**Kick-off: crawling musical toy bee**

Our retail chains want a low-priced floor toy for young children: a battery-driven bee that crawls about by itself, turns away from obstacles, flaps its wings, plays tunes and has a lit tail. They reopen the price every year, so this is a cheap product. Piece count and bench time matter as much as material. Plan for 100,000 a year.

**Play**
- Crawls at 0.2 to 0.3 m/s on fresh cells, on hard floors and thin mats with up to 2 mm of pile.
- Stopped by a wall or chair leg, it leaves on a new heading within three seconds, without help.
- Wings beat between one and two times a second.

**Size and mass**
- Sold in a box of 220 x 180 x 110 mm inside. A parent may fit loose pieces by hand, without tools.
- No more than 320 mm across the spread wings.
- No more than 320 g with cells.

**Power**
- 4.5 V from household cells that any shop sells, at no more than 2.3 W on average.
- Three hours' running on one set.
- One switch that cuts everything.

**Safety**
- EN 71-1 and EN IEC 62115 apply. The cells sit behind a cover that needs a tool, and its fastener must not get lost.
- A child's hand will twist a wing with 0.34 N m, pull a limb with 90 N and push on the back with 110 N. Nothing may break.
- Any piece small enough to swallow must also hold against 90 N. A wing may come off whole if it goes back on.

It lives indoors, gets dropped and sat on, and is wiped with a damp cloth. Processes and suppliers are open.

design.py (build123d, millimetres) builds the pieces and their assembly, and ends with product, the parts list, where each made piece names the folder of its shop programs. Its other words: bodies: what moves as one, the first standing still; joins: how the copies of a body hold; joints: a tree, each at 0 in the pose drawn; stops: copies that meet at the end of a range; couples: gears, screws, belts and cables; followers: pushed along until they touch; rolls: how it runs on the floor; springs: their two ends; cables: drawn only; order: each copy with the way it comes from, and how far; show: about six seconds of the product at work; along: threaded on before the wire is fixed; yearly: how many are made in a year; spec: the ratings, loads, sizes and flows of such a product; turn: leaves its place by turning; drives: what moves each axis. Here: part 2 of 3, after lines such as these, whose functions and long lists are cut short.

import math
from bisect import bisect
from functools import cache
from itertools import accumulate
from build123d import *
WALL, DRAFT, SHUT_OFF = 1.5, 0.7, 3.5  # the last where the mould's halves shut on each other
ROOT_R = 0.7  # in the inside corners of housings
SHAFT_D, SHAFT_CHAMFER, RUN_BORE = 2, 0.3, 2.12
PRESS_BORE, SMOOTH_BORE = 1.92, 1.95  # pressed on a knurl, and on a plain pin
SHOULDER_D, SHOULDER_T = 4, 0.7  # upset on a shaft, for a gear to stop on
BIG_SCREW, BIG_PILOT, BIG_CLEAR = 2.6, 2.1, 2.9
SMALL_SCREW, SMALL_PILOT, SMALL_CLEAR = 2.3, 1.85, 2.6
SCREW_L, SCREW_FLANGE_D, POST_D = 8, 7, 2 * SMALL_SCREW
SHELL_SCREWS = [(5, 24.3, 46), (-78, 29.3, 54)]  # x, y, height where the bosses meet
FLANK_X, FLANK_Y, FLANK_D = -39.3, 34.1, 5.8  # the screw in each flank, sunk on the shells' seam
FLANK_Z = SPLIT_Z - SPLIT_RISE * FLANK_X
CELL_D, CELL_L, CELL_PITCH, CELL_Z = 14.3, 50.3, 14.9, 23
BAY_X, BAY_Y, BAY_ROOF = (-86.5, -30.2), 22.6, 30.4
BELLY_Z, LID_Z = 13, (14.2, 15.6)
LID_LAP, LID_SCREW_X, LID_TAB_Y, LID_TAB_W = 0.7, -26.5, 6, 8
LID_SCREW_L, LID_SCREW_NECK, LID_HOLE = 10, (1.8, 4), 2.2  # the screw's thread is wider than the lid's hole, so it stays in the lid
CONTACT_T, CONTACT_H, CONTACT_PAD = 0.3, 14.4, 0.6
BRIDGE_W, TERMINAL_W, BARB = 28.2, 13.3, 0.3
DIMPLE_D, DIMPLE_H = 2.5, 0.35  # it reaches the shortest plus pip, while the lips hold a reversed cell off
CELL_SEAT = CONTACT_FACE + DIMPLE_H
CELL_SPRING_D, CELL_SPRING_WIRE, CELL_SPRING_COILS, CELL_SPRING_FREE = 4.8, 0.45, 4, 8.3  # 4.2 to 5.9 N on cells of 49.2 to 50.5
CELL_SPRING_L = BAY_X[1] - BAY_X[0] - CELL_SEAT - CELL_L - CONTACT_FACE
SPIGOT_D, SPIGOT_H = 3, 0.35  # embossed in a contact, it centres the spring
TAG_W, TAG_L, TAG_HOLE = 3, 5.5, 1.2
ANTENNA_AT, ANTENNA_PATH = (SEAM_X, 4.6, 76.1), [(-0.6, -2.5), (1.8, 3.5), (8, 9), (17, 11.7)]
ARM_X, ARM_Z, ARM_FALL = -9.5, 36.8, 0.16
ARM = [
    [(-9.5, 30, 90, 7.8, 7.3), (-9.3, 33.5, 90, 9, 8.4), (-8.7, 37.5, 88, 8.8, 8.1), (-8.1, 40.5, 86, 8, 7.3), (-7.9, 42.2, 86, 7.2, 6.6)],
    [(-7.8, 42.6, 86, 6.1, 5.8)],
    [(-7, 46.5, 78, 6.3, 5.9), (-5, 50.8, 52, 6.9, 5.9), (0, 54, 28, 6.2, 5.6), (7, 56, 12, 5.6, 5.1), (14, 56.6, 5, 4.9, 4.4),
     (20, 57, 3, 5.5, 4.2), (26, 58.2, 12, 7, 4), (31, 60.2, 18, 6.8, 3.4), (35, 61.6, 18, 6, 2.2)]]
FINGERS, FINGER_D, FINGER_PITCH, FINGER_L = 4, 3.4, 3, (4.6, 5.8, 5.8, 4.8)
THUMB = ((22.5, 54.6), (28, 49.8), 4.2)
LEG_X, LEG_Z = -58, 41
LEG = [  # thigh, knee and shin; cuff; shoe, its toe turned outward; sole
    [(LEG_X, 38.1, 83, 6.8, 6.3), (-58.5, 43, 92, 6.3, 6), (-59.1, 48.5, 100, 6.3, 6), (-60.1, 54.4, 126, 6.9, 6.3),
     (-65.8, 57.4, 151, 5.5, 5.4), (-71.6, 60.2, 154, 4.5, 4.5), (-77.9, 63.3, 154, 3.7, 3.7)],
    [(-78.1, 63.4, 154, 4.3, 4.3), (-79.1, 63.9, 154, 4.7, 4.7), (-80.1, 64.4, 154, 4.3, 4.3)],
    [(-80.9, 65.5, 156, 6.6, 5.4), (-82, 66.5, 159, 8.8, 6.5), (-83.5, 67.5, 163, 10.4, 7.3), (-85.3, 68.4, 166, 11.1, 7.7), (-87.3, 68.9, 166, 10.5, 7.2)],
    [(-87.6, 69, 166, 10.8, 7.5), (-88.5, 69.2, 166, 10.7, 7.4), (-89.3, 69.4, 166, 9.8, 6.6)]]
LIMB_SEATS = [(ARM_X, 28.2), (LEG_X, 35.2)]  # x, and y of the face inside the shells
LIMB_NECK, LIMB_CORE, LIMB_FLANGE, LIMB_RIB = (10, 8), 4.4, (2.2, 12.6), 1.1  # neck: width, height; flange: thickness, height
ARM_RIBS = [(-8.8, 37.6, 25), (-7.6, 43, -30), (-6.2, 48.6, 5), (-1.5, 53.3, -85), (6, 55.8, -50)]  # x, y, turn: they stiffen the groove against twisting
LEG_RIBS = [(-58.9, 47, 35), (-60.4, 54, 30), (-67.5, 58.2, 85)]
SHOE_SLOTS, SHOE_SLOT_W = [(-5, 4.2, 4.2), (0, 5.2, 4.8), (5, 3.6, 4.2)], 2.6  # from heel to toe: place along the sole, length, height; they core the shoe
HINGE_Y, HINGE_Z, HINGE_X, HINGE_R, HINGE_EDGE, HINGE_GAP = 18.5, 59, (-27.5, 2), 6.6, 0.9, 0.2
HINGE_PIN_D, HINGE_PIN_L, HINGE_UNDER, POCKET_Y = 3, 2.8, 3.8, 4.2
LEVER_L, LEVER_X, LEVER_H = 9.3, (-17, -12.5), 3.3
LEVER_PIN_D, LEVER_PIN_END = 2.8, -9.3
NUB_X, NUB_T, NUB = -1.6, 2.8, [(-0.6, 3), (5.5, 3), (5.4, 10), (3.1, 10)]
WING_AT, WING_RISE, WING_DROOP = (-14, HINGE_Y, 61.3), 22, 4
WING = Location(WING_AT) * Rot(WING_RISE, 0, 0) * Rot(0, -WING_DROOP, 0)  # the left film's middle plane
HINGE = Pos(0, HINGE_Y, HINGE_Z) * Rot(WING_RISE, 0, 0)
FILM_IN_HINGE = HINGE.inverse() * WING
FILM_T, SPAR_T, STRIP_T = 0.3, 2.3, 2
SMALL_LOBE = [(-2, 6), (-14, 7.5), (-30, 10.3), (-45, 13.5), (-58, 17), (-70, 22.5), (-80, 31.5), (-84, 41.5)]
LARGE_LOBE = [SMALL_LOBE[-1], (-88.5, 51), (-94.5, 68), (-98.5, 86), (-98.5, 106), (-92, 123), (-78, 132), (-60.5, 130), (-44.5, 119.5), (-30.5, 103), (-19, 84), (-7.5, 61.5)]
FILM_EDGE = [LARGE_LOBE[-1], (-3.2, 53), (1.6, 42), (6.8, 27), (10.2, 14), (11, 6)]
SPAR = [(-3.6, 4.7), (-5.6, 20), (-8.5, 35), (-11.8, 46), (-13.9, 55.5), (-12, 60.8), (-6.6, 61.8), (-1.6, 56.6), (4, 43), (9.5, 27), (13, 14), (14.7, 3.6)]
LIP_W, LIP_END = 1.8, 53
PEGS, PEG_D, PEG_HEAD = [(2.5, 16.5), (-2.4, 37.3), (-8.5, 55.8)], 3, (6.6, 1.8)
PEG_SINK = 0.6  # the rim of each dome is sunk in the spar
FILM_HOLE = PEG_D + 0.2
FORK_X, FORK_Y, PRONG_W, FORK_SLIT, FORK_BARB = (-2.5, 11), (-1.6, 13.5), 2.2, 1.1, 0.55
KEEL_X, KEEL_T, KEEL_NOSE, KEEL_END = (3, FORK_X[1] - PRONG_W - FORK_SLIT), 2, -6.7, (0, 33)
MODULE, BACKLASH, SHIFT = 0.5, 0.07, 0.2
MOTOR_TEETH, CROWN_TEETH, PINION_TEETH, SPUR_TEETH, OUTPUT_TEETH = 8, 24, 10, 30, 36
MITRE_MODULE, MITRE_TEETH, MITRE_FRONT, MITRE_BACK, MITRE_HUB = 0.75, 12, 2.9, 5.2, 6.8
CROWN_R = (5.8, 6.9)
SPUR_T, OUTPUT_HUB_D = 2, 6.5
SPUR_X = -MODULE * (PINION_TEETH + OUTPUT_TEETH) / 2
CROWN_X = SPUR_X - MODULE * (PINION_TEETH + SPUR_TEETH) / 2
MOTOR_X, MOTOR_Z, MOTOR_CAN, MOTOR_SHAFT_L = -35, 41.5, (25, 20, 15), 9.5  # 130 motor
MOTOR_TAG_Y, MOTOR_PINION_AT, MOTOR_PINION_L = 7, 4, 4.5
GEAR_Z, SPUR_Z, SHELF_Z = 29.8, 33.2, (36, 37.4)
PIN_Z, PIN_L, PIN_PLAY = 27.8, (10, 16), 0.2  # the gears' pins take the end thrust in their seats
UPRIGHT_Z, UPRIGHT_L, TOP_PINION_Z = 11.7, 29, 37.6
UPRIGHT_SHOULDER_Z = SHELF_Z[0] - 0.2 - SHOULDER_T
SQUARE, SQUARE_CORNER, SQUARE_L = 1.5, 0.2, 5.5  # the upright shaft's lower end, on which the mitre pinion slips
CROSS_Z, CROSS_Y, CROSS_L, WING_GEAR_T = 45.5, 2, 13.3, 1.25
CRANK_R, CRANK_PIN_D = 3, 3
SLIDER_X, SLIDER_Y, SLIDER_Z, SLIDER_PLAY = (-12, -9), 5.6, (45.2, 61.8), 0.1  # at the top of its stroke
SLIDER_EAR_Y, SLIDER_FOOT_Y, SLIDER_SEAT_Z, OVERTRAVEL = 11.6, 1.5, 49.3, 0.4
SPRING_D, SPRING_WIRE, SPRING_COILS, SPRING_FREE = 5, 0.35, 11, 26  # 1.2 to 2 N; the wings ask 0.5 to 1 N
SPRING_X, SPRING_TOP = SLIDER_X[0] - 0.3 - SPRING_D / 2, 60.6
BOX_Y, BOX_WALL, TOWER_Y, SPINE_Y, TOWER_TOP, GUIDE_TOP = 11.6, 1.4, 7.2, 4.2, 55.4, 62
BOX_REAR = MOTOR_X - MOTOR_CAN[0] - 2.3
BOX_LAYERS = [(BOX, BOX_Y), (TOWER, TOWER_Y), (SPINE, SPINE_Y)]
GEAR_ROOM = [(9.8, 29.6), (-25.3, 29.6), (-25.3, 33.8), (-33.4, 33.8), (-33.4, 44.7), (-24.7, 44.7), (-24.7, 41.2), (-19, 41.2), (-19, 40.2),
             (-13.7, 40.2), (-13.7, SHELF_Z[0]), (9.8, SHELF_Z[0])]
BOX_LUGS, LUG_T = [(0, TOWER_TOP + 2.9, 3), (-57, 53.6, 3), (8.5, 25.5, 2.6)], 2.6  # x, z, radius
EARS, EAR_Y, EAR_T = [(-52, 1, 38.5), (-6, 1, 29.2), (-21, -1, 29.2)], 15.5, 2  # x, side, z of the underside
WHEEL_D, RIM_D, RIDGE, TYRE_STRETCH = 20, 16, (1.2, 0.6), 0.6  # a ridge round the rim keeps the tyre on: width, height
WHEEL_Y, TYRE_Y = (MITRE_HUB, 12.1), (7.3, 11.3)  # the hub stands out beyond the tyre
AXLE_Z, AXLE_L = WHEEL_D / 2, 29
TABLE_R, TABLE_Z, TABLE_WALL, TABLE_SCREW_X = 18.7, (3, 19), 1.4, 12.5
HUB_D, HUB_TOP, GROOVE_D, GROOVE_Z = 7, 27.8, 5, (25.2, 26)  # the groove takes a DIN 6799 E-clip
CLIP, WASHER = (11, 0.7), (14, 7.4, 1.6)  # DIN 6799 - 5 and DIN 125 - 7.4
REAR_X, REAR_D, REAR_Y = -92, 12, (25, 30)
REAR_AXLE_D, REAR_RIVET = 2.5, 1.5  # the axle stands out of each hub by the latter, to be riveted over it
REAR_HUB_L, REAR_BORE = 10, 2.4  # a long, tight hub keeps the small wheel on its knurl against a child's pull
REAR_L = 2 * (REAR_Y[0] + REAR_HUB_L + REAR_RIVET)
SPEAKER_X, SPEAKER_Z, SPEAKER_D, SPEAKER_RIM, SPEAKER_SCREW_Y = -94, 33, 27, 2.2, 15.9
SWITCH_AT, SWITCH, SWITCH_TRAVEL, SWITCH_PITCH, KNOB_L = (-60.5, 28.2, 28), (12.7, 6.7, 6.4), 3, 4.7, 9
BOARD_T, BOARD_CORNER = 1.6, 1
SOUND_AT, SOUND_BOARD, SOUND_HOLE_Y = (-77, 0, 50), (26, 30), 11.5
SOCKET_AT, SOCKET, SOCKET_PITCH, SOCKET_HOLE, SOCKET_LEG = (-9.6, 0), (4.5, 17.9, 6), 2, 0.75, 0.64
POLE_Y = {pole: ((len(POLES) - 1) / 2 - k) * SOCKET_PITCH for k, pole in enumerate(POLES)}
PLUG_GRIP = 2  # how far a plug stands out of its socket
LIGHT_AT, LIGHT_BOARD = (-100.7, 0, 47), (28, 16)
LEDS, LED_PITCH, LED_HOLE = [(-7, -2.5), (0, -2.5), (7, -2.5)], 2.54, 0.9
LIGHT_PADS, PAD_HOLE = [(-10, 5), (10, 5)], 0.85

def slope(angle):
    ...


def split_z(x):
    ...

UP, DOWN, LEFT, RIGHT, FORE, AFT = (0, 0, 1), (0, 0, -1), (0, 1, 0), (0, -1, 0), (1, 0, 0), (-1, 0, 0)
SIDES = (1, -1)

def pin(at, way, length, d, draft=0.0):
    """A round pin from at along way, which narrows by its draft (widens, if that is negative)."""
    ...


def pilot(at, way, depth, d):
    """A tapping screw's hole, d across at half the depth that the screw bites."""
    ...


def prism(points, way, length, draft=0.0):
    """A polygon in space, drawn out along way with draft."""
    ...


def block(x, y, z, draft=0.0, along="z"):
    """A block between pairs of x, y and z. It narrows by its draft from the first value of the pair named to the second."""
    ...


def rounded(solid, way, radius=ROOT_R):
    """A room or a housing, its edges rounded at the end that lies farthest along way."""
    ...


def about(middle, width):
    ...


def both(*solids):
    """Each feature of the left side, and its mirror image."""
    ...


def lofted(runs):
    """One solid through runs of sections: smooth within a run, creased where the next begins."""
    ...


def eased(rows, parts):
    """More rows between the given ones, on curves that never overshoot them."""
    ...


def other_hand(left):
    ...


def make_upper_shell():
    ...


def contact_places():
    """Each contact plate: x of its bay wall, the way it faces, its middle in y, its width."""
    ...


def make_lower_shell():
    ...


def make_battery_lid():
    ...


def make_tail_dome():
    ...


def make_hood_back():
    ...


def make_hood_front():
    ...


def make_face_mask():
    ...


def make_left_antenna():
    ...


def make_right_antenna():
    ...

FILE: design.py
# ================================================================ limbs
def limb_section(row, level, hollow=False, lean=0.0, round_under=False):
    """An upright section of a limb, flat or round underneath, or of the groove that cores it from below."""
    x, y, heading, w, h = row
    c, s = math.cos(math.radians(heading)), math.sin(math.radians(heading))
    under = [(w * math.cos(a), -h * math.sin(a)) for a in map(math.radians, (83, 60, 30))] if round_under else [(w - 0.6, -0.6 * h)]
    if hollow:
        under, w, h = [(w - WALL + 0.15, under[0][1] - 1.8)], w - WALL - 0.1, h - WALL
    half = [*under, (w, 0), *((w * math.cos(a), h * math.sin(a)) for a in (math.pi / 6, math.pi / 3))]
    outline = [*half, (0, h), *((-u, v) for u, v in half[::-1])]
    points = [Vector(px := x - u * s + lean * v * c, y + u * c + lean * v * s, level(px) + v) for u, v in outline]
    return Wire([Edge.make_spline(points, parameters=list(range(len(points)))), Edge.make_line(points[-1], points[0])])


def limb_skin(runs, level, round_under=False):
    sections = []
    for k, run in enumerate(runs):
        rows = eased([runs[k - 1][-1], *run] if k else run, 2)[k > 0:]
        sections.append([limb_section(row, level, round_under=round_under) for row in rows])
    return lofted(sections)


def limb_groove(rows, level, ribs, round_under=False):
    rows = eased(rows, 2)
    groove = lofted([[limb_section(row, level, True, slope(3) * ((k == 0) - (k == len(rows) - 1)), round_under) for k, row in enumerate(rows)]])
    return groove.cut(*(Location((x, y, level(x)), (0, 0, turn)) * block(about(0, 20), about(0, LIMB_RIB), (-8, 9), -0.5) for x, y, turn in ribs))


def limb_ends(row, level, way, trim):
    """Two planes that trim a limb's flat end, with draft above and below its middle."""
    x, y, heading = row[:3]
    c, s = way * math.cos(math.radians(heading)), way * math.sin(math.radians(heading))
    return [Plane((x + trim * c, y + trim * s, level(x)), z_dir=(c, s, lean * slope(1))) for lean in SIDES]


def limb_peg(x, y, reach):
    """The neck and the tapered flange by which the shells hold a limb; their chamfers lead the shells on."""
    (wide, high), (thick, tall), z, halves = LIMB_NECK, LIMB_FLANGE, split_z(x), []
    for s in SIDES:
        neck = block(about(x, wide), (y - 1, reach), (z, z + s * high / 2), SHUT_OFF)
        flange = block(about(x, wide), (y - thick, y), (z, z + s * tall / 2), DRAFT)
        halves += [neck.chamfer(0.8, None, neck.edges().group_by(Axis.Z)[-(s > 0)].filter_by(Axis.Y)),
                   flange.chamfer(0.5, None, flange.edges().group_by(Axis.Z)[-(s > 0)])]
    return halves


def neck_core(x, y, end):
    """It hollows the neck from below, and leaves two webs to take a twist."""
    return block(about(x, LIMB_CORE), (y + 0.1, end), (split_z(x) + 1.4, split_z(x) - 8), -DRAFT)


def capsule(start, end, d):
    a, b = Vector(start), Vector(end)
    with BuildPart() as finger:
        with BuildSketch(Plane(a, x_dir=b - a, z_dir=(b - a).cross(Vector(UP)))):
            with BuildLine():
                Polyline(((b - a).length, d / 2), (0, d / 2), (0, 0), ((b - a).length + d / 2, 0))
                RadiusArc(((b - a).length, d / 2), ((b - a).length + d / 2, 0), d / 2)
            make_face()
        revolve(axis=Axis(a, b - a))
    return finger.part


def arm_level(x):
    return ARM_Z - ARM_FALL * (x - ARM_X)


def leg_level(x):
    return LEG_Z


@cache
def make_left_arm():
    x, y, heading = ARM[-1][-2][:3]
    c, s = math.cos(math.radians(heading)), math.sin(math.radians(heading))
    spots = [((x - u * s, y + u * c), (x - u * s + reach * c, y + u * c + reach * s), FINGER_D)
             for u, reach in zip(((k - (FINGERS - 1) / 2) * FINGER_PITCH for k in range(FINGERS)), FINGER_L)]
    fingers = [capsule((*a, arm_level(a[0])), (*b, arm_level(b[0])), d) for a, b, d in [*spots, THUMB]]
    groove = [(-9.2, 34, 90, 8.8, 8.2), (-8.9, 36.3, 89, 8.8, 8.1), (-8.4, 39, 88, 7.8, 7.4), ARM[1][0], *ARM[2][:-1]]
    with BuildPart() as arm:
        add(limb_skin(ARM, arm_level))
        for plane in limb_ends(ARM[0][0], arm_level, 1, 0.6):
            split(bisect_by=plane, keep=Keep.TOP)
        add(limb_peg(*LIMB_SEATS[0], ARM[0][0][1] + 1.2))
        for finger in fingers:
            add(finger)
        add([limb_groove(groove, arm_level, ARM_RIBS), neck_core(*LIMB_SEATS[0], groove[0][1] - WALL)], mode=Mode.SUBTRACT)  # cored from below
    return arm.part


def shoe_slots():
    x, y, heading = LEG[2][-1][:3]
    sole = Location((x, y, LEG_Z), (0, 0, heading - 180))
    slots = [block((0, length), about(at, SHOE_SLOT_W), (high, -9), -DRAFT) for at, length, high in SHOE_SLOTS]
    return [sole * slot.fillet(1, slot.edges().filter_by_position(Axis.Z, -8, 9)) for slot in slots]


@cache
def make_left_leg():
    groove = [(-58.4, 41.8, 90, 5.6, 5.9), (-58.7, 45, 95, 5.5, 5.8), (-59.1, 48.5, 100, 5.5, 5.8), (-60.1, 54.4, 126, 5.9, 6.1),
              (-65.8, 57.4, 151, 4.8, 5.2), (-71.6, 60.2, 154, 3.8, 4.3), (-77, 62.9, 154, 3, 3.7), (-79.2, 64, 154, 3.1, 4.1), (-81.3, 65, 154, 3.4, 4.7)]
    with BuildPart() as leg:
        add(limb_skin(LEG, leg_level, round_under=True))
        for plane in (*limb_ends(LEG[0][0], leg_level, 1, 0.5), *limb_ends(LEG[-1][-1], leg_level, -1, 0.1)):
            split(bisect_by=plane, keep=Keep.TOP)
        add(limb_peg(*LIMB_SEATS[1], LEG[0][0][1] + 1.6))
        add([limb_groove(groove, leg_level, LEG_RIBS, round_under=True), neck_core(*LIMB_SEATS[1], groove[0][1] - WALL), *shoe_slots()], mode=Mode.SUBTRACT)  # cored from below
    return leg.part


def make_right_arm():
    return other_hand(make_left_arm())


def make_right_leg():
    return other_hand(make_left_leg())


# ================================================================ wings
def barrel(r, rear, front, edge):
    """A round bar along x. Its ends are rounded, and slightly crowned for draft."""
    crowned = r * slope(2)
    with BuildPart() as bar:
        with BuildSketch() as profile:
            Polygon((rear, 0), (front, 0), (front - crowned, r), (rear + crowned, r), align=None)
            fillet(profile.vertices().group_by(Axis.Y)[-1], edge)
        revolve(axis=Axis.X)
    return bar.part.solid().rotate(Axis.X, -90)


def hinge_pocket():
    """It cores the barrel from below; the wing's fork catches behind its outer wall."""
    r, x = HINGE_R - WALL, (HINGE_X[0] + WALL, HINGE_X[1] - WALL)
    roof = pin((x[0] - 1, 0, 0), FORE, x[1] - x[0] + 2, 2 * r).fuse(block((x[0] - 1, x[1] + 1), about(0, 2 * HINGE_R), (-HINGE_R, 0)))
    return roof & block(x, about(0, 2 * POCKET_Y + 0.1), (-HINGE_UNDER - 1, HINGE_R), 0.6)


def wing_socket(end):
    """The T-shaped slot that takes the backing strip's fork, and guides its keel in both walls of the hinge."""
    under = -FILM_T / 2 - STRIP_T
    fork = block((FORK_X[0] - 0.1, FORK_X[1] + 0.1), (FORK_Y[0] - 0.3, end), (under - 0.1, under + STRIP_T + 0.1))
    keel = block((KEEL_X[0] - 0.08, KEEL_X[1] + 0.08), (KEEL_NOSE - 0.8, end), (under - KEEL_T - 0.08, under + 0.08))
    return FILM_IN_HINGE * fork.fuse(keel)


@cache
def make_left_hinge():
    """Its pins lie on the x axis, and y points along the wing."""
    rear, front = HINGE_X
    ribs = [block(about(WING_AT[0] + x, 1.2), (-8, 8), (0.3 - HINGE_UNDER, 8), -0.6) for x in (1.8, 6.8)]
    nub = prism([(rear, y, z) for y, z in NUB], FORE, 40) & block(about(NUB_X, NUB_T), (-8, 8), (2, 12), 1)
    level, bar = Plane.YZ.rotated((-WING_RISE, 0, 0)), barrel(HINGE_R, rear, front, HINGE_EDGE)
    with BuildPart() as hinge:
        add([bar, nub.fillet(1.1, nub.edges().filter_by_position(Axis.Z, 5, 12))])
        split(bisect_by=Plane.XY.offset(-HINGE_UNDER))
        with BuildSketch(level.offset(LEVER_X[0])):  # the lever
            with Locations((-LEVER_L + 2.5, 0)):
                SlotCenterToCenter(5, LEVER_H)
        extrude(amount=LEVER_X[1] - LEVER_X[0])
        add(hinge_pocket().cut(*ribs), mode=Mode.SUBTRACT)
        add([pin((rear + 0.5, 0, 0), AFT, HINGE_PIN_L + 0.5, HINGE_PIN_D), pin((front - 0.5, 0, 0), FORE, HINGE_PIN_L + 0.5, HINGE_PIN_D),
             pin(level.from_local_coords((-LEVER_L, 0, LEVER_X[1])), FORE, LEVER_PIN_END - LEVER_X[1], LEVER_PIN_D)])
        add(wing_socket(HINGE_R), mode=Mode.SUBTRACT)
    return hinge.part


def spar_outline():
    with BuildSketch() as outline:
        with BuildLine():
            Spline(*SPAR)
            Line(SPAR[-1], SPAR[0])
        make_face()
    return outline.face()


def spar_lip(width, end):
    """The strip along the spar's leading edge."""
    outline = spar_outline()
    return (outline - outline.moved(Pos(-width, 0))) & Face.make_rect(60, 2 * end)


def spar_cope():
    """The room that the hinge's barrel takes, seen from the wing."""
    return FILM_IN_HINGE.inverse() * pin((-50, 0, 0), FORE, 100, 2 * HINGE_R + 0.3)


@cache
def make_left_spar():
    """Its root is hollowed to the barrel, and notched for the nub."""
    outline, lip, top = spar_outline(), spar_lip(LIP_W, LIP_END), FILM_T / 2 + SPAR_T
    notch = block((NUB_X - NUB_T / 2 - WING_AT[0] + 0.1, 20), (0, NUB[1][0] - FILM_IN_HINGE.position.Y + 0.15), (-5, 5))
    with BuildPart() as spar:
        extrude(outline.moved(Pos(0, 0, FILM_T / 2)), amount=SPAR_T, dir=UP)
        fillet(spar.edges().group_by(Axis.Z)[-1].sort_by(SortBy.LENGTH)[-1], 1.1)
        extrude(lip.moved(Pos(0, 0, FILM_T / 2)), amount=FILM_T + STRIP_T, dir=DOWN)
        add([spar_cope(), notch], mode=Mode.SUBTRACT)
        with Locations(*((x, y, top) for x, y in PEGS)):
            CounterBoreHole(PEG_D / 2 + 0.05, PEG_HEAD[0] / 2 + 0.08, PEG_SINK)
    return spar.part


@cache
def make_left_strip():
    """Its barbs slope both ways, so that the wing plugs in and pulls out by hand."""
    (left, right), (tip, root) = FORK_X, FORK_Y
    catch, under = POCKET_Y - FILM_IN_HINGE.position.Y - 0.05, -FILM_T / 2 - STRIP_T
    barb = [(-0.5, tip), (FORK_BARB, catch - 0.9), (FORK_BARB, catch - 0.35), (0, catch), (0, root + 1)]
    keel = [(KEEL_X[0], KEEL_NOSE + 1), (KEEL_X[0] + 0.5, KEEL_NOSE), (KEEL_X[1] - 0.5, KEEL_NOSE), (KEEL_X[1], KEEL_NOSE + 1), (KEEL_X[1], PEGS[0][1]),
            *((x, KEEL_END[1]) for x in about(KEEL_END[0], 4)[::-1]), (0.8, root + 1), (KEEL_X[0], root - 3)]
    plate = spar_outline() - Face.make_rect(60, 2 * root)
    plate = plate - ((Face.make_rect(60, 2 * LIP_END + 0.4) - spar_outline().moved(Pos(-LIP_W - 0.15, 0))))
    with BuildPart() as strip:
        with BuildSketch(Plane.XY.offset(-FILM_T / 2)):
            add(plate)
            Polygon(*((right + x, y) for x, y in barb), *((left - x, y) for x, y in barb[::-1]), align=None)
            with Locations(*((x, (tip + root) / 2 - 1) for x in (left + PRONG_W + FORK_SLIT / 2, right - PRONG_W - FORK_SLIT / 2))):
                SlotOverall(root - tip + 2, FORK_SLIT, rotation=90, mode=Mode.SUBTRACT)
        extrude(amount=-STRIP_T)
        add(prism([(x, y, under) for x, y in keel], DOWN, KEEL_T))
        with Locations(*PEGS):
            Hole(PEG_D / 2 + 0.03)
    return strip.part


@cache
def make_wing_film():
    with BuildPart() as film:
        with BuildSketch(Plane.XY.offset(-FILM_T / 2)):
            with BuildLine():
                Spline(*SMALL_LOBE)
                Spline(*LARGE_LOBE)
                Spline(*FILM_EDGE)
                Line(FILM_EDGE[-1], SMALL_LOBE[0])
            make_face()
            with Locations(*PEGS):
                Circle(FILM_HOLE / 2, mode=Mode.SUBTRACT)
        extrude(amount=FILM_T)
    return film.part


@cache
def make_wing_peg():
    (d, high), length = PEG_HEAD, SPAR_T + FILM_T + STRIP_T
    with BuildPart() as peg:
        with BuildSketch(Plane.XZ):
            with BuildLine():
                Polyline((0, high), (0, -length), (PEG_D / 2 - 0.3, -length), (PEG_D / 2, 0.3 - length), (PEG_D / 2, -PEG_SINK), (d / 2, -PEG_SINK), (d / 2, 0))
                TangentArc((0, high), (d / 2, 0), tangent=(1, 0))
            make_face()
        revolve(axis=Axis.Z)
    return peg.part


def make_right_hinge():
    return other_hand(make_left_hinge())


def make_right_spar():
    return other_hand(make_left_spar())


def make_right_strip():
    return other_hand(make_left_strip())


# ================================================================ gears and shafts
def flank_angle(module, teeth, shift, backlash, r):
    """Half the angle that a 20 degree involute tooth fills at radius r."""
    pitch, pressure = module * teeth / 2, math.radians(20)
    at = math.acos(min(1, pitch * math.cos(pressure) / r))
    thick = module * (math.pi / 2 + 2 * shift * math.tan(pressure)) - backlash
    return thick / (2 * pitch) + math.tan(pressure) - pressure - math.tan(at) + at


def tooth_outline(teeth, flank, z=0.0):
    """A gear's outline from one flank, given as (radius, half angle) from root to tip; a tooth points along x."""
    edges = []
    for k in range(teeth):
        def at(r, angle):
            return r * math.cos(angle + math.tau * k / teeth), r * math.sin(angle + math.tau * k / teeth), z
        rising, falling = [at(r, -a) for r, a in flank], [at(r, a) for r, a in flank[::-1]]
        edges += [Edge.make_line(*rising[:2]), Edge.make_three_point_arc(*rising[1:]), Edge.make_line(rising[-1], falling[0]),
                  Edge.make_three_point_arc(*falling[:3]), Edge.make_line(*falling[2:]), Edge.make_line(falling[-1], at(flank[0][0], math.tau / teeth - flank[0][1]))]
    return Wire(edges)


def spur_outline(teeth, shift):
    pitch = MODULE * teeth / 2
    root, tip = pitch + MODULE * (shift - 1.2), pitch + MODULE * (shift + (0.9 if shift > 0 else 1))
    base = max(pitch * math.cos(math.radians(20)), root + 0.15)
    return Face(tooth_outline(teeth, [(r, flank_angle(MODULE, teeth, shift, BACKLASH, r)) for r in (root, base, (base + tip) / 2, tip)]))

def crown_teeth(z):
    """The face teeth of a crown gear, standing on height z. They flatten outward, as the pinion meets them there."""
    ends = [Wire.make_polygon([(r, -root / 2, z), (r, root / 2, z), (r, tip / 2, z + 1.9 * MODULE), (r, -tip / 2, z + 1.9 * MODULE)])
            for r, root, tip in zip(CROWN_R, (0.82, 1.25), (0.48, 0.34))]
    tooth = Solid.make_loft(ends, ruled=True)
    return [tooth.rotate(Axis.Z, 360 * k / CROWN_TEETH) for k in range(CROWN_TEETH)]


def crown_gap(teeth):
    """From a pinion's axis to the face of the crown that it drives."""
    return MODULE * teeth / 2 + 0.65


def bore(d, low, high):
    """A shaft's bore, with a lead-in at each end."""
    with BuildPart() as hole:
        with BuildSketch(Plane.XZ):
            Polygon((0, low), (d / 2 + 0.2, low), (d / 2, low + 0.3), (d / 2, high - 0.3), (d / 2 + 0.2, high), (0, high), align=None)
        revolve(axis=Axis.Z)
    return hole.part


def pinion(teeth, width, hole_d):
    outline, hole = spur_outline(teeth, SHIFT), bore(hole_d, 0, width)
    with BuildPart() as gear:
        extrude(outline, amount=width, dir=UP)
        add(hole, mode=Mode.SUBTRACT)
    return gear.part


@cache
def make_motor_pinion():
    """The ends of its teeth are chamfered, so that they slide in between the crown's."""
    tip = MODULE * (MOTOR_TEETH / 2 + SHIFT + 0.9)
    with BuildPart() as gear:
        add(pinion(MOTOR_TEETH, MOTOR_PINION_L, SMOOTH_BORE))
        add(pin((0, 0, MOTOR_PINION_L), DOWN, MOTOR_PINION_L, 2 * (tip - 0.35), -45), mode=Mode.INTERSECT)
    return gear.part


@cache
def make_top_pinion():
    return pinion(PINION_TEETH, UPRIGHT_Z + UPRIGHT_L - TOP_PINION_Z, PRESS_BORE)


@cache
def make_crown_gear():
    face, top = MOTOR_Z - crown_gap(MOTOR_TEETH) - GEAR_Z, 41 - GEAR_Z
    outline, hole = spur_outline(PINION_TEETH, SHIFT).rotate(Axis.Z, 180 / PINION_TEETH), bore(SMOOTH_BORE, 0, top)
    with BuildPart() as gear:
        extrude(outline.moved(Pos(0, 0, 2)), amount=face - 3.2, dir=UP)
        add([pin((0, 0, 2), DOWN, 2, 3.95, 1), pin((0, 0, face), DOWN, 1.2, 2 * CROWN_R[1] + 0.2), pin((0, 0, face), UP, top - face, 4.4), *crown_teeth(face)])
        add(hole, mode=Mode.SUBTRACT)
    return gear.part


@cache
def make_spur_gear():
    low = SPUR_Z - GEAR_Z
    small, large = spur_outline(PINION_TEETH, SHIFT).rotate(Axis.Z, 180 / PINION_TEETH), spur_outline(SPUR_TEETH, -SHIFT)
    hole = bore(SMOOTH_BORE, 0, low + SPUR_T)
    with BuildPart() as gear:
        extrude(small, amount=low, dir=UP)
        extrude(large.moved(Pos(0, 0, low)), amount=SPUR_T, dir=UP)
        add(hole, mode=Mode.SUBTRACT)
    return gear.part


@cache
def make_output_gear():
    top = UPRIGHT_SHOULDER_Z - GEAR_Z
    outline, hole = spur_outline(OUTPUT_TEETH, -SHIFT), bore(PRESS_BORE, 0, top)
    with BuildPart() as gear:
        extrude(outline.moved(Pos(0, 0, 0.4)), amount=2.6, dir=UP)
        with Locations((0, 0, 3)):
            Cylinder(6.8, 2, mode=Mode.SUBTRACT)
        add([pin((0, 0, 0), UP, top, 5), pin((0, 0, 1), UP, top - 1, OUTPUT_HUB_D)])
        add(hole, mode=Mode.SUBTRACT)
    return gear.part


def mitre(hole):
    """Its cones meet at the origin, and its hub points along z."""
    pitch, k = MITRE_MODULE * MITRE_TEETH / 2, math.sqrt(0.5)
    steps = [h * MITRE_MODULE for h in (-1.2, -0.5, 0.2, 0.9)]
    flank = [((pitch + h * k) / (pitch - h * k), flank_angle(MITRE_MODULE, MITRE_TEETH / k, 0, 2 * BACKLASH, pitch / k + h) / k) for h in steps]
    cone = Solid.make_loft([tooth_outline(MITRE_TEETH, [(r * z, a) for r, a in flank], z) for z in (MITRE_FRONT, MITRE_BACK)], ruled=True)
    rim = 2 * pitch + 1
    with BuildPart() as gear:
        add(cone)
        add(pin((0, 0, 0), UP, MITRE_HUB, rim), mode=Mode.INTERSECT)
        add([pin((0, 0, MITRE_BACK), UP, 1, rim), pin((0, 0, MITRE_BACK), UP, MITRE_HUB - MITRE_BACK, 5)])
        add(hole, mode=Mode.SUBTRACT)
    return gear.part


@cache
def make_mitre_gear():
    return mitre(bore(PRESS_BORE, MITRE_FRONT, MITRE_HUB))


@cache
def make_mitre_pinion():
    """It slips on the upright shaft's square, and floats between its mate and the turntable's boss."""
    side, mouth = about(0, SQUARE + 0.08), MITRE_HUB - 0.3
    return mitre(block(side, side, (MITRE_FRONT, MITRE_HUB)).fuse(block(side, side, (mouth, MITRE_HUB), -40)))


@cache
def make_wing_gear():
    """A crown gear with the crank's pin on its face. Its z is the product's -y."""
    face, front, back = -crown_gap(PINION_TEETH), -CROSS_Y, BOX_WALL + 0.1 - TOWER_Y
    hole = bore(PRESS_BORE, back, front)
    with BuildPart() as gear:
        add([pin((0, 0, face), DOWN, WING_GEAR_T, 2 * CROWN_R[1] + 0.2), pin((0, 0, back), UP, front - back, 5), *crown_teeth(face)])
        add(pin((0, CRANK_R, face), UP, SLIDER_FOOT_Y - face, CRANK_PIN_D + 0.06, 0.5))
        add(hole, mode=Mode.SUBTRACT)
    return gear.part


def coil(outside, wire, length):
    """A compression spring at its fitted length."""
    with BuildPart() as spring:
        with BuildSketch():
            Circle(outside / 2)
            Circle(outside / 2 - wire, mode=Mode.SUBTRACT)
        extrude(amount=length)
    return spring.part


@cache
def make_slider_spring():
    return coil(SPRING_D, SPRING_WIRE, SPRING_TOP - SLIDER_SEAT_Z)


@cache
def make_slider():
    """At the top of its stroke. The crank lifts its foot; the spring presses its seat down, and with it the ears on the wings' levers.
    Nothing holds it from above but the spring, so a wing that is held or pushed down puts no more than the spring's 2 N into the drive."""
    (back, front), (low, top) = SLIDER_X, SLIDER_Z
    sole, toe = CROSS_Z + CRANK_R + CRANK_PIN_D / 2, CRANK_R + CRANK_PIN_D / 2
    foot = [(front - 1, sole), (toe, sole), (toe, sole + 2), (front + 2.4, sole + 3.3), (front + 1.3, sole + 3.3), (front + 1.3, top - 0.2), (front - 1, top - 0.2)]
    with BuildPart() as slider:
        add(both(block(SLIDER_X, (0, SLIDER_Y), (low, top), 0.5, "y"),
                 block(SLIDER_X, (0, SLIDER_EAR_Y), (HINGE_Z + LEVER_PIN_D / 2 - LEVER_L * slope(0.5), top), 0.5, "y"),
                 block((SPRING_X - SPRING_D / 2, back + 1), (0, SPRING_D / 2), (SLIDER_SEAT_Z - WALL, SLIDER_SEAT_Z), along="y")))
        with BuildSketch(Plane.XZ):
            Polygon(*foot, align=None)
        extrude(amount=SLIDER_FOOT_Y, both=True)
        add(pin((SPRING_X, 0, SLIDER_SEAT_Z), UP, 1.2, SPRING_D - 2 * SPRING_WIRE - 0.4, 20))
    return slider.part


@cache
def shaft(length, d=SHAFT_D):
    with BuildPart() as rod:
        Cylinder(d / 2, length, align=(Align.CENTER, Align.CENTER, Align.MIN))
        chamfer(rod.edges().filter_by(GeomType.CIRCLE), SHAFT_CHAMFER)
    return rod.part


def shouldered(length, z):
    """A shaft with a shoulder, whose lower face lies at z."""
    with BuildPart() as rod:
        add([shaft(length), pin((0, 0, z), UP, SHOULDER_T, SHOULDER_D)])
    return rod.part


@cache
def make_upright_shaft():
    with BuildPart() as rod:
        add(shouldered(UPRIGHT_L, UPRIGHT_SHOULDER_Z - UPRIGHT_Z))
        split(bisect_by=Plane.XY.offset(SQUARE_L), keep=Keep.TOP)
        with BuildSketch():
            RectangleRounded(SQUARE, SQUARE, SQUARE_CORNER)
        extrude(amount=SQUARE_L)
    return rod.part


@cache
def make_cross_shaft():
    """Its head stays outside the gearbox, and the wing gear is pressed on flush with its tip."""
    return shouldered(CROSS_L, CROSS_L - SHOULDER_T)


@cache
def make_drive_axle():
    """The mitre gear is pressed up to its shoulder, and the left wheel up to the mitre gear."""
    return shouldered(AXLE_L, AXLE_L / 2 + MITRE_FRONT - SHOULDER_T)


def make_rear_axle():
    """Its ends are drawn straight, as they go in; each is then riveted over its hub."""
    return shaft(REAR_L, REAR_AXLE_D)


# ================================================================ gearbox
def shaft_seat(x, low, high):
    """An upright shaft's bearing, with a lead-in along the seam."""
    r = RUN_BORE / 2
    mouth = [(x + u, v, low) for u, v in ((r + 0.3, 0), (r - 0.15, 0.45), (0.15 - r, 0.45), (-r - 0.3, 0), (0.15 - r, -0.45), (r - 0.15, -0.45))]
    return pin((x, 0, low), UP, high - low, RUN_BORE).fuse(prism(mouth, UP, high - low))


def gearbox_layers(side, less=0.0):
    """A half's outer body, less so much of its depth. Its rear and its top lean, since the mould shuts off the openings there."""
    lean, layers = side * slope(SHUT_OFF), []
    for points, depth in BOX_LAYERS:
        layer = prism([(x, 0, z) for x, z in points], (0, side, 0), depth - less, 0.5)
        layers.append(layer.split(Plane((BOX_REAR, 0, 0), z_dir=(1, -lean, 0))).split(Plane((0, 0, GUIDE_TOP), z_dir=(0, -lean, -1))))
    return layers


def gearbox_half(side):
    """What both halves share: they meet on y = 0, with half of every upright seat and of the slider's guide in each.
    The left half is open behind the motor, which slides in along its shaft; the right half's rear wall then keeps it there."""
    can_l, _, can_h = MOTOR_CAN
    inside, stroke, way = BOX_Y - BOX_WALL, 2 * CRANK_R + 0.2, (0, side, 0)
    guide = (SLIDER_X[0] - SLIDER_PLAY, SLIDER_X[1] + SLIDER_PLAY)

    def room(x, depth, z):
        return block(x, (0, side * depth), z, 0.5, "y")

    gear_room = rounded(prism([(x, 0, z) for x, z in GEAR_ROOM], way, inside, 0.5), way, 0.45)
    motor_room = room((BOX_REAR - 1 if side > 0 else MOTOR_X - can_l - 0.2, MOTOR_X + 0.2), inside, about(MOTOR_Z, can_h + 0.3))
    motor_room = motor_room.fillet(ROOT_R, motor_room.edges().filter_by(Axis.X).sort_by(Axis((0, 0, 0), way))[-2:])
    with BuildPart() as half:
        add(gearbox_layers(side))
        add([block(about(x, 7.6), (side * (BOX_Y - 0.5), side * (EAR_Y + 3.2)), (z, z + EAR_T), 0.5, "y") for x, s, z in EARS if s == side])
        add([gear_room, motor_room, room((-7.5, 7.5), TOWER_Y - BOX_WALL, (SHELF_Z[1], TOWER_TOP - BOX_WALL)),
             shaft_seat(0, 27, SHELF_Z[1] + 1), *(shaft_seat(x, PIN_Z - PIN_PLAY, PIN_Z + length + PIN_PLAY) for x, length in zip((SPUR_X, CROWN_X), PIN_L)),
             pin((MOTOR_X, 0, MOTOR_Z), FORE, 2, 6.1), pin((MOTOR_X - can_l, 0, MOTOR_Z), AFT, 3, 10.1),
             block((MOTOR_X - can_l - 3, MOTOR_X - can_l), (0, side * (MOTOR_TAG_Y + 1.8)), about(MOTOR_Z, 3)),
             *(block(about(x, SMALL_CLEAR), (side * (EAR_Y - SMALL_CLEAR / 2), side * (EAR_Y + 4)), (z - 1, z + EAR_T + 1), -0.5, "y") for x, s, z in EARS if s == side)],
            mode=Mode.SUBTRACT)
        # The slider's guide, the slots for its ears and its foot, and the spring's pocket
        add([room(guide, SLIDER_Y + SLIDER_PLAY, (SLIDER_Z[0] - stroke, GUIDE_TOP + 1)),
             room(guide, BOX_Y, (HINGE_Z + LEVER_PIN_D / 2 - stroke - 0.2, GUIDE_TOP + 1)),
             room((guide[1] - 0.5, -7), SLIDER_FOOT_Y + SLIDER_PLAY, (CROSS_Z + CRANK_R + CRANK_PIN_D / 2 - stroke, TOWER_TOP - BOX_WALL - 0.1)),
             room((guide[1] - 0.5, -7.3), SLIDER_FOOT_Y + SLIDER_PLAY, (CROSS_Z, GUIDE_TOP + 1)),
             room((SPRING_X - SPRING_D / 2 - 0.3, guide[0] + 0.5), SPRING_D / 2 + 0.25, (SLIDER_SEAT_Z - WALL - stroke, SPRING_TOP))], mode=Mode.SUBTRACT)
    return half.part


def lug(x, z, r, way, length):
    """A screw's lug on the gearbox, tied to the wall beside it."""
    toward = -1 if z > CROSS_Z else 1
    y = (0, way[1] * length)
    return [pin((x, 0, z), way, length, 2 * r, 0.5), block(about(x, 2.6), y, sorted((z, z + toward * (r + 0.6))), 0.5, "y")]


def lug_pilots():
    return [pilot((x, -1, z), LEFT, 8, SMALL_PILOT) for x, z, r in BOX_LUGS]


def cross_bore():
    return pin((0, TOWER_Y - BOX_WALL - 0.1, CROSS_Z), LEFT, CROSS_L - 3, RUN_BORE - 0.04, -0.5)


@cache
def make_left_gearbox():
    """Its long boss bears the cross shaft."""
    with BuildPart() as half:
        add(gearbox_half(1))
        for x, z, r in BOX_LUGS:
            add(lug(x, z, r, LEFT, 7))
        add([pin((x, 0, z), RIGHT, 1, 3.8) for x, z, r in BOX_LUGS[:2]])
        add(pin((0, TOWER_Y, CROSS_Z), LEFT, CROSS_Y + CROSS_L - SHOULDER_T - 0.1 - TOWER_Y, 4.9, 0.5))
        add([cross_bore(), *lug_pilots()], mode=Mode.SUBTRACT)
    return half.part


def spigot_seats():
    return [pin((x, 0, z), RIGHT, 1.1, 3.95) for x, z, r in BOX_LUGS[:2]]


@cache
def make_right_gearbox():
    with BuildPart() as half:
        add(gearbox_half(-1))
        for x, z, r in BOX_LUGS:
            add(lug(x, z, r, RIGHT, LUG_T))
        add([*(pin((x, 0, z), RIGHT, LUG_T, SMALL_CLEAR) for x, z, r in BOX_LUGS), *spigot_seats()], mode=Mode.SUBTRACT)
    return half.part


# ================================================================ turntable and wheels
def turntable_half(end):
    """A cup from the axle's level to end, with slots for the wheels, and two ribs that bear the axle and take the hubs' thrust."""
    way, depth = UP if end > AXLE_Z else DOWN, abs(end - AXLE_Z)
    floor = end - way[2] * TABLE_WALL
    chord = math.sqrt((WHEEL_D / 2 + 0.6) ** 2 - (depth - TABLE_WALL) ** 2)
    ribs = both(block((-20, 20), (WHEEL_Y[1] + 0.15, WHEEL_Y[1] + 0.15 + TABLE_WALL), (AXLE_Z, floor), -0.5))
    rooms = pin((0, 0, AXLE_Z), way, depth - TABLE_WALL, 2 * (TABLE_R - TABLE_WALL), 1).cut(*ribs).solids()
    with BuildPart() as half:
        add(rounded(pin((0, 0, AXLE_Z), way, depth, 2 * TABLE_R, 1), way, ROOT_R + TABLE_WALL))
        add([rounded(room, way) for room in rooms], mode=Mode.SUBTRACT)
        add([pin((0, -AXLE_L / 2 - 0.2, AXLE_Z), LEFT, AXLE_L + 0.4, RUN_BORE),
             *both(block(about(0, 2 * chord), (TYRE_Y[0] - 0.8, TYRE_Y[1] + 0.8), (floor - way[2] * ROOT_R, end)))], mode=Mode.SUBTRACT)
    return half.part


@cache
def make_turntable():
    """It rocks by about two degrees on its hub, whose bore widens upward, so both wheels keep the floor."""
    top = TABLE_Z[1]
    with BuildPart() as table:
        add(turntable_half(top))
        add([pin((0, 0, AXLE_Z + MITRE_HUB + 0.15), UP, 1, 5), pin((0, 0, top), UP, HUB_TOP - top, HUB_D, 0.5),
             *(pin((s * TABLE_SCREW_X, 0, top - 1), DOWN, top - AXLE_Z, POST_D, 0.5) for s in SIDES)])
        chamfer(table.edges().group_by(Axis.Z)[-1], 0.3)
        add(ring(HUB_D + 1, GROOVE_D, GROOVE_Z[1] - GROOVE_Z[0]).moved(Pos(0, 0, GROOVE_Z[0])), mode=Mode.SUBTRACT)
        add([pin((0, 0, AXLE_Z + MITRE_HUB), UP, HUB_TOP, SHAFT_D + 0.2, -1), *(pilot((s * TABLE_SCREW_X, 0, AXLE_Z - 1), UP, 8, SMALL_PILOT) for s in SIDES)], mode=Mode.SUBTRACT)
    return table.part


def cover_screw_holes():
    return [hole for s in SIDES for hole in (pin((s * TABLE_SCREW_X, 0, AXLE_Z - 2.5), DOWN, 6, 4.8, -DRAFT), pin((s * TABLE_SCREW_X, 0, AXLE_Z - 3), UP, 2, SMALL_CLEAR))]


@cache
def make_turntable_cover():
    with BuildPart() as cover:
        add(turntable_half(TABLE_Z[0]))
        add([pin((s * TABLE_SCREW_X, 0, AXLE_Z), DOWN, AXLE_Z - TABLE_Z[0] - 1, 7, -DRAFT) for s in SIDES])
        add([*cover_screw_holes(), *(pin((s * TABLE_SCREW_X, 0, AXLE_Z), DOWN, 1, 4.7) for s in SIDES)], mode=Mode.SUBTRACT)
    return cover.part


def ring(outside, inside, high):
    with BuildPart() as part:
        with BuildSketch():
            Circle(outside / 2)
            Circle(inside / 2, mode=Mode.SUBTRACT)
        extrude(amount=high)
    return part.part


@cache
def make_drive_wheel():
    """Its hub begins on z = 0, and a ridge runs round the middle of its rim."""
    (back, front), hub = (y - WHEEL_Y[0] for y in TYRE_Y), WHEEL_Y[1] - WHEEL_Y[0]
    (low, high), r, hole = about((back + front) / 2, RIDGE[0]), RIM_D / 2, bore(PRESS_BORE, 0, hub)
    with BuildPart() as wheel:
        with BuildSketch(Plane.XZ):
            Polygon((0, 0), (2.4, 0), (2.4, back), (r - 0.3, back), (r, back + 0.3), (r, low), (r + RIDGE[1], low), (r + RIDGE[1], high), (r, high), (r, front - 0.3),
                    (r - 0.3, front), (r - 1.3, front), (r - 1.4, back + WALL), (2.4, back + WALL), (2.3, hub), (0, hub), align=None)
        revolve(axis=Axis.Z)
        add(hole, mode=Mode.SUBTRACT)
    return wheel.part


@cache
def make_rear_wheel():
    """A dished wheel, whose hub stands out to the axle's riveted end. Its back, on z = 0, runs against the lug's boss."""
    r, width = REAR_D / 2, REAR_Y[1] - REAR_Y[0]
    hole = bore(REAR_BORE, 0, REAR_HUB_L)
    with BuildPart() as wheel:
        with BuildSketch(Plane.XZ):
            Polygon((0, 0), (r - 0.4, 0), (r, 0.4), (r, width - 0.3), (r - 0.3, width), (r - 1.3, width),
                    (r - 1.4, WALL), (3.1, WALL), (2.9, REAR_HUB_L - 0.3), (2.6, REAR_HUB_L), (0, REAR_HUB_L), align=None)
        revolve(axis=Axis.Z)
        add(hole, mode=Mode.SUBTRACT)
    return wheel.part


@cache
def make_tyre():
    """It is stretched over the rim, and its groove takes the ridge."""
    width, inside = TYRE_Y[1] - TYRE_Y[0], RIM_D - TYRE_STRETCH
    groove = ring(inside + 2 * RIDGE[1], inside - 1, RIDGE[0]).moved(Pos(0, 0, (width - RIDGE[0]) / 2))
    with BuildPart() as tyre:
        add(ring(WHEEL_D, inside, width))
        fillet(tyre.edges().filter_by(GeomType.CIRCLE).group_by(SortBy.RADIUS)[-1], 0.6)
        add(groove, mode=Mode.SUBTRACT)
    return tyre.part


# ================================================================ contacts and boards
def contact_outline(width, tag):
    """A contact's flat: x across the bay, y up, with a barb on each edge and perhaps a solder tag."""
    w, h = width / 2, CONTACT_H / 2
    edge = [(w - 0.6, -h), (w, 0.6 - h), (w, -1), (w + BARB, -0.3), (w + BARB, 0.3), (w, 1), (w, h - 0.6), (w - 0.6, h)]
    edge += [(TAG_W / 2, h), (TAG_W / 2, h + TAG_L - 0.5), (TAG_W / 2 - 0.5, h + TAG_L)] if tag else []
    return [*edge, *((-x, y) for x, y in edge[::-1])]


def contact_embosses(plus, minus):
    """x, diameter and height of the dimple for a cell's plus end, and of the spigot for the spring at a minus end."""
    return [(x, *size) for x, size in ((plus, (DIMPLE_D, DIMPLE_H)), (minus, (SPIGOT_D, SPIGOT_H))) if x is not None]


def contact(width, tag, plus=None, minus=None):
    with BuildPart() as plate:
        with BuildSketch():
            Polygon(*contact_outline(width, tag), align=None)
            if tag:
                with Locations((0, CONTACT_H / 2 + TAG_L - TAG_W / 2)):
                    Circle(TAG_HOLE / 2, mode=Mode.SUBTRACT)
        extrude(amount=CONTACT_T)
        for x, d, high in contact_embosses(plus, minus):
            add(Solid.make_cone(d / 2 + high, d / 2, high, Plane((x, 0, CONTACT_T))))
            add(Solid.make_cone(d / 2 + high - CONTACT_T / 2, d / 2 - CONTACT_T / 2, high, Plane((x, 0, 0))), mode=Mode.SUBTRACT)
    return plate.part


@cache
def make_bridge_contact():
    return contact(BRIDGE_W, False, -CELL_PITCH / 2, CELL_PITCH / 2)


@cache
def make_minus_contact():
    return contact(TERMINAL_W, True, minus=0)


@cache
def make_plus_contact():
    return contact(TERMINAL_W, True, plus=0)


@cache
def make_cell_spring():
    return coil(CELL_SPRING_D, CELL_SPRING_WIRE, CELL_SPRING_L)


def board(size, holes):
    with BuildPart() as pcb:
        with BuildSketch():
            RectangleRounded(*size, BOARD_CORNER)
            for x, y, d in holes:
                with Locations((x, y)):
                    Circle(d / 2, mode=Mode.SUBTRACT)
        extrude(amount=BOARD_T)
    return pcb.part


@cache
def make_sound_board():
    return board(SOUND_BOARD, [*((0, s * SOUND_HOLE_Y, 2.7) for s in SIDES), *((SOCKET_AT[0], SOCKET_AT[1] + y, SOCKET_HOLE) for y in POLE_Y.values())])


@cache
def make_light_board():
    return board(LIGHT_BOARD, [*((x, y + s * LED_PITCH / 2, LED_HOLE) for x, y in LEDS for s in SIDES), *((x, y, PAD_HOLE) for x, y in LIGHT_PADS)])


# ================================================================ bought parts
@cache
def make_screw(d, length, head=None, neck=None):
    """A cross-recessed tapping screw with a pan head, or with a flange of diameter head. A captive one has a neck: diameter, length."""
    waist = [(d / 2, -neck[1]), (neck[0] / 2, -neck[1]), (neck[0] / 2, 0)] if neck else [(d / 2, 0)]
    r, high = 0.95 * d, 0.83 * d
    crest = [(head / 2, 0), (head / 2, 0.5), (r, 0.5), (r, 0.9), (0.63 * d, 1.7), (0, 1.7)] if head else [(r, 0), (r, 0.48 * d), (0.63 * d, high), (0, high)]
    with BuildPart() as screw:
        with BuildSketch(Plane.XZ):
            Polygon((0, -length), (0.1 * d, -length), (d / 2, 0.8 * d - length), *waist, *crest, align=None)
        revolve(axis=Axis.Z)
        with Locations((0, 0, crest[-1][1])):
            Box(d, 0.5, 1.8, mode=Mode.SUBTRACT)
            Box(0.5, d, 1.8, mode=Mode.SUBTRACT)
    return screw.part


def make_thrust_washer():
    """Greased, and narrow beside the wheels' track: the turntable swivels and rocks easily under it."""
    return ring(*WASHER)


def make_collar():
    """DIN 6799 E-clip, its mouth toward -x."""
    (outside, thick), mouth = CLIP, 0.82 * GROOVE_D
    with BuildPart() as clip:
        with BuildSketch():
            Circle(outside / 2)
            Circle(GROOVE_D / 2, mode=Mode.SUBTRACT)
            Rectangle(outside, mouth, align=(Align.MAX, Align.CENTER), mode=Mode.SUBTRACT)
        extrude(amount=thick)
    return clip.part


def make_motor():
    """130 motor: can, bosses and solder tags; its shaft points along z from the front face."""
    length, d, flats = MOTOR_CAN
    with BuildPart() as motor:
        with BuildSketch():
            Circle(d / 2)
            Rectangle(d, flats, mode=Mode.INTERSECT)
        extrude(amount=-length)
        add([pin((0, 0, 0), UP, 1.6, 6), pin((0, 0, -length), DOWN, 2, 10),
             *(block(about(s * MOTOR_TAG_Y, 2), about(0, 0.4), (-length, -length - 4.5)) for s in SIDES)])
        add(pin((0, 0, 2), DOWN, length, SHAFT_D + 0.06), mode=Mode.SUBTRACT)
    return motor.part


def make_motor_shaft():
    return shaft(MOTOR_CAN[0] - 2.1 + MOTOR_SHAFT_L)


def make_capacitor():
    """A 100 nF disc, its leads spread to the motor's tags."""
    with BuildPart() as disc:
        add([pin((0, -0.75, -4.5), LEFT, 2, 5), block(about(0, 2 * MOTOR_TAG_Y + 0.5), (0.2, 0.7), about(-3, 0.5)),
             *(block(about(s * MOTOR_TAG_Y, 0.5), (0.2, 0.7), (-3, 0.9)) for s in SIDES)])
    return disc.part


def make_cell():
    """IEC LR6, its minus end on z = 0."""
    r = CELL_D / 2
    with BuildPart() as cell:
        with BuildSketch(Plane.XZ):
            Polygon((0, 0), (r - 0.4, 0), (r, 0.5), (r, CELL_L - 1.7), (r - 0.4, CELL_L - 1.2), (2.55, CELL_L - 1.2), (2.55, CELL_L), (0, CELL_L), align=None)
        revolve(axis=Axis.Z)
    return cell.part


def make_speaker():
    """Its mouth lies on z = 0 and faces down."""
    r = SPEAKER_D / 2
    with BuildPart() as speaker:
        with BuildSketch(Plane.XZ):
            Polygon((0, 1.6), (r - 2, 0.4), (r - 2, 0), (r, 0), (r, SPEAKER_RIM), (r - 2, SPEAKER_RIM), (7, 3.2), (7, 5), (0, 5), align=None)
        revolve(axis=Axis.Z)
        add([block((8, 10.5), about(s * 3, 2), (2, 3.4)) for s in SIDES])
    return speaker.part


def make_switch():
    length, width, high = SWITCH
    with BuildPart() as switch:
        Box(length, width, high, align=(Align.CENTER, Align.CENTER, Align.MIN))
        add([block(about(x, 0.9), about(0, 0.4), (high, high + 3)) for x in (-SWITCH_PITCH, 0, SWITCH_PITCH)])
        add([block(about(0, 3 + SWITCH_TRAVEL), about(0, 3.1), (0, 1)), block(about(0, 5.4 + SWITCH_TRAVEL), about(0, 4.1), (0.75, 2.85))], mode=Mode.SUBTRACT)
    return switch.part


def make_switch_knob():
    with BuildPart() as knob:
        add([block(about(0, 3), about(0, 3), (-KNOB_L, 1)), block(about(0, 5), about(0, 4), (0.8, 2.8))])
    return knob.part


def make_socket():
    """An upright socket, keyed by the notch in its wall."""
    across, along, high = SOCKET
    with BuildPart() as socket:
        add([block(about(0, across), about(0, along), (0, high)), *(pin((0, y, 0), DOWN, 3.2, SOCKET_LEG) for y in POLE_Y.values())])
        add([block(about(0, across - 1), about(0, along - 1), (1.5, high)), block((-across, 0), about(0, 1.2), (2.5, high))], mode=Mode.SUBTRACT)
    return socket.part


def make_plug():
    across, along, high = SOCKET
    with BuildPart() as plug:
        add([block(about(0, across - 0.98), about(0, along - 0.98), (1.5, high + 0.5)), block(about(0, across), about(0, along - 0.1), (high + 0.5, high + PLUG_GRIP)),
             block((-across / 2, 0), about(0, 1), (3, high + 0.5))])
    return plug.part


def place(at, way=UP, x_dir=None):
    return Plane(at, x_dir=x_dir, z_dir=way).location


def mirrored(location):
    """Where the mirror image of a left piece stands on the right."""
    plane = Plane(location)
    return place(*((v.X, -v.Y, v.Z) for v in (plane.origin, plane.z_dir, plane.x_dir)))


CELL_PLACES = [place((BAY_X[0] + CELL_SEAT + CELL_L, CELL_PITCH, CELL_Z), AFT), place((BAY_X[1] - CELL_SEAT - CELL_L, 0, CELL_Z), FORE),
               place((BAY_X[0] + CELL_SEAT + CELL_L, -CELL_PITCH, CELL_Z), AFT)]
CONTACT_PLACES = [place((x + way * CONTACT_PAD, y, CELL_Z), (way, 0, 0), RIGHT if k == 3 else LEFT) for k, (x, way, y, _) in enumerate(contact_places())]
MOTOR_PLACE = place((MOTOR_X, 0, MOTOR_Z), FORE, LEFT)
WINGS = [WING, mirrored(WING)]
SOCKET_PLACE = Pos(SOUND_AT) * Pos(*SOCKET_AT, BOARD_T)

if __name__ == "__main__":
    big, small, flanged = make_screw(BIG_SCREW, SCREW_L), make_screw(SMALL_SCREW, SCREW_L), make_screw(SMALL_SCREW, SCREW_L, SCREW_FLANGE_D)
    cell = make_cell()
    assembly = Compound(children=[
        Location() * make_lower_shell(),  # Lower shell-1
        Location() * make_upper_shell(),  # Upper shell-1
        Location() * make_battery_lid(),  # Battery lid-1
        Location() * make_tail_dome(),  # Tail dome-1
        Location() * make_hood_back(),  # Hood back-1
        Location() * make_hood_front(),  # Hood front-1
        Location() * make_face_mask(),  # Face-1
        Pos(ANTENNA_AT) * make_left_antenna(),  # Left antenna-1
        mirrored(Pos(ANTENNA_AT)) * make_right_antenna(),  # Right antenna-1
        Location() * make_left_arm(),  # Left arm-1
        Location() * make_right_arm(),  # Right arm-1
        Location() * make_left_leg(),  # Left leg-1
        Location() * make_right_leg(),  # Right leg-1
        HINGE * make_left_hinge(),  # Left hinge-1
        mirrored(HINGE) * make_right_hinge(),  # Right hinge-1
        WINGS[0] * make_left_spar(),  # Left spar-1
        WINGS[1] * make_right_spar(),  # Right spar-1
        WINGS[0] * make_left_strip(),  # Left strip-1
        WINGS[1] * make_right_strip(),  # Right strip-1
        *[where * make_wing_film() for where in (WINGS[0], WINGS[1] * Rot(180, 0, 0))],  # Wing film
        *[wing * Pos(x, s * y, FILM_T / 2 + SPAR_T) * make_wing_peg() for wing, s in zip(WINGS, SIDES) for x, y in PEGS],  # Wing peg
        Location() * make_left_gearbox(),  # Left gearbox-1
        Location() * make_right_gearbox(),  # Right gearbox-1
        MOTOR_PLACE * make_motor(),  # Motor-1
        MOTOR_PLACE * Pos(0, 0, 2.1 - MOTOR_CAN[0]) * make_motor_shaft(),  # Motor shaft-1
        MOTOR_PLACE * Pos(0, 0, -MOTOR_CAN[0] - 4.5) * make_capacitor(),  # Motor capacitor-1
        MOTOR_PLACE * Pos(0, 0, MOTOR_PINION_AT) * Rot(0, 0, 180 / MOTOR_TEETH) * make_motor_pinion(),  # Motor pinion-1
        Pos(CROWN_X, 0, GEAR_Z) * make_crown_gear(),  # Crown gear-1
        Pos(SPUR_X, 0, GEAR_Z) * make_spur_gear(),  # Spur gear-1
        Pos(SPUR_X, 0, PIN_Z) * shaft(PIN_L[0]),  # Spur pin-1
        Pos(CROWN_X, 0, PIN_Z) * shaft(PIN_L[1]),  # Crown pin-1
        Pos(0, 0, UPRIGHT_Z) * Rot(0, 0, 180 / MITRE_TEETH) * make_upright_shaft(),  # Upright shaft-1
        Pos(0, 0, GEAR_Z) * make_output_gear(),  # Output gear-1
        Pos(0, 0, TOP_PINION_Z) * make_top_pinion(),  # Top pinion-1
        Pos(0, 0, AXLE_Z) * Rot(0, 0, 180 / MITRE_TEETH) * make_mitre_pinion(),  # Mitre pinion-1
        place((0, 0, AXLE_Z), LEFT, UP) * make_mitre_gear(),  # Mitre gear-1
        place((0, CROSS_Y, CROSS_Z), LEFT) * make_cross_shaft(),  # Cross shaft-1
        place((0, 0, CROSS_Z), RIGHT, FORE) * make_wing_gear(),  # Wing gear-1
        Location() * make_slider(),  # Slider-1
        Pos(SPRING_X, 0, SLIDER_SEAT_Z) * make_slider_spring(),  # Slider spring-1
        Location() * make_turntable(),  # Turntable-1
        Location() * make_turntable_cover(),  # Turntable cover-1
        Pos(0, 0, TABLE_Z[1]) * make_thrust_washer(),  # Thrust washer-1
        Pos(0, 0, GROOVE_Z[0] + 0.05) * make_collar(),  # Collar-1
        place((0, -AXLE_L / 2, AXLE_Z), LEFT) * make_drive_axle(),  # Drive axle-1
        *[place((0, s * WHEEL_Y[0], AXLE_Z), (0, s, 0)) * make_drive_wheel() for s in SIDES],  # Drive wheel
        *[place((0, s * TYRE_Y[0], AXLE_Z), (0, s, 0)) * make_tyre() for s in SIDES],  # Tyre
        place((REAR_X, -REAR_L / 2, REAR_D / 2), LEFT) * make_rear_axle(),  # Rear axle-1
        *[place((REAR_X, s * REAR_Y[0], REAR_D / 2), (0, s, 0)) * make_rear_wheel() for s in SIDES],  # Rear wheel
        CONTACT_PLACES[0] * make_plus_contact(),  # Plus contact-1
        *[where * make_bridge_contact() for where in CONTACT_PLACES[1:3]],  # Bridge contact
        CONTACT_PLACES[3] * make_minus_contact(),  # Minus contact-1
        *[where * Pos(0, 0, -CELL_SPRING_L) * make_cell_spring() for where in CELL_PLACES],  # Cell spring
        *[where * cell for where in CELL_PLACES],  # Cell
        Pos(SWITCH_AT) * make_switch(),  # Switch-1
        Pos(SWITCH_AT) * Pos(-SWITCH_TRAVEL / 2, 0, 0) * make_switch_knob(),  # Switch knob-1
        Pos(SPEAKER_X, 0, SPEAKER_Z) * make_speaker(),  # Speaker-1
        Pos(SOUND_AT) * make_sound_board(),  # Sound board-1
        SOCKET_PLACE * make_socket(),  # Supply socket-1
        SOCKET_PLACE * make_plug(),  # Supply plug-1
        place(LIGHT_AT, AFT, RIGHT) * make_light_board(),  # Light board-1
        *[place((x, s * y, z - WALL), DOWN) * big for x, y, z in SHELL_SCREWS for s in SIDES],  # Shell screw
        *[place((FLANK_X, s * FLANK_Y, FLANK_Z), (0, s, 0)) * small for s in SIDES],  # Flank screw

        place((LID_SCREW_X, 0, LID_Z[0]), DOWN) * make_screw(BIG_SCREW, LID_SCREW_L, neck=LID_SCREW_NECK),  # Lid screw-1
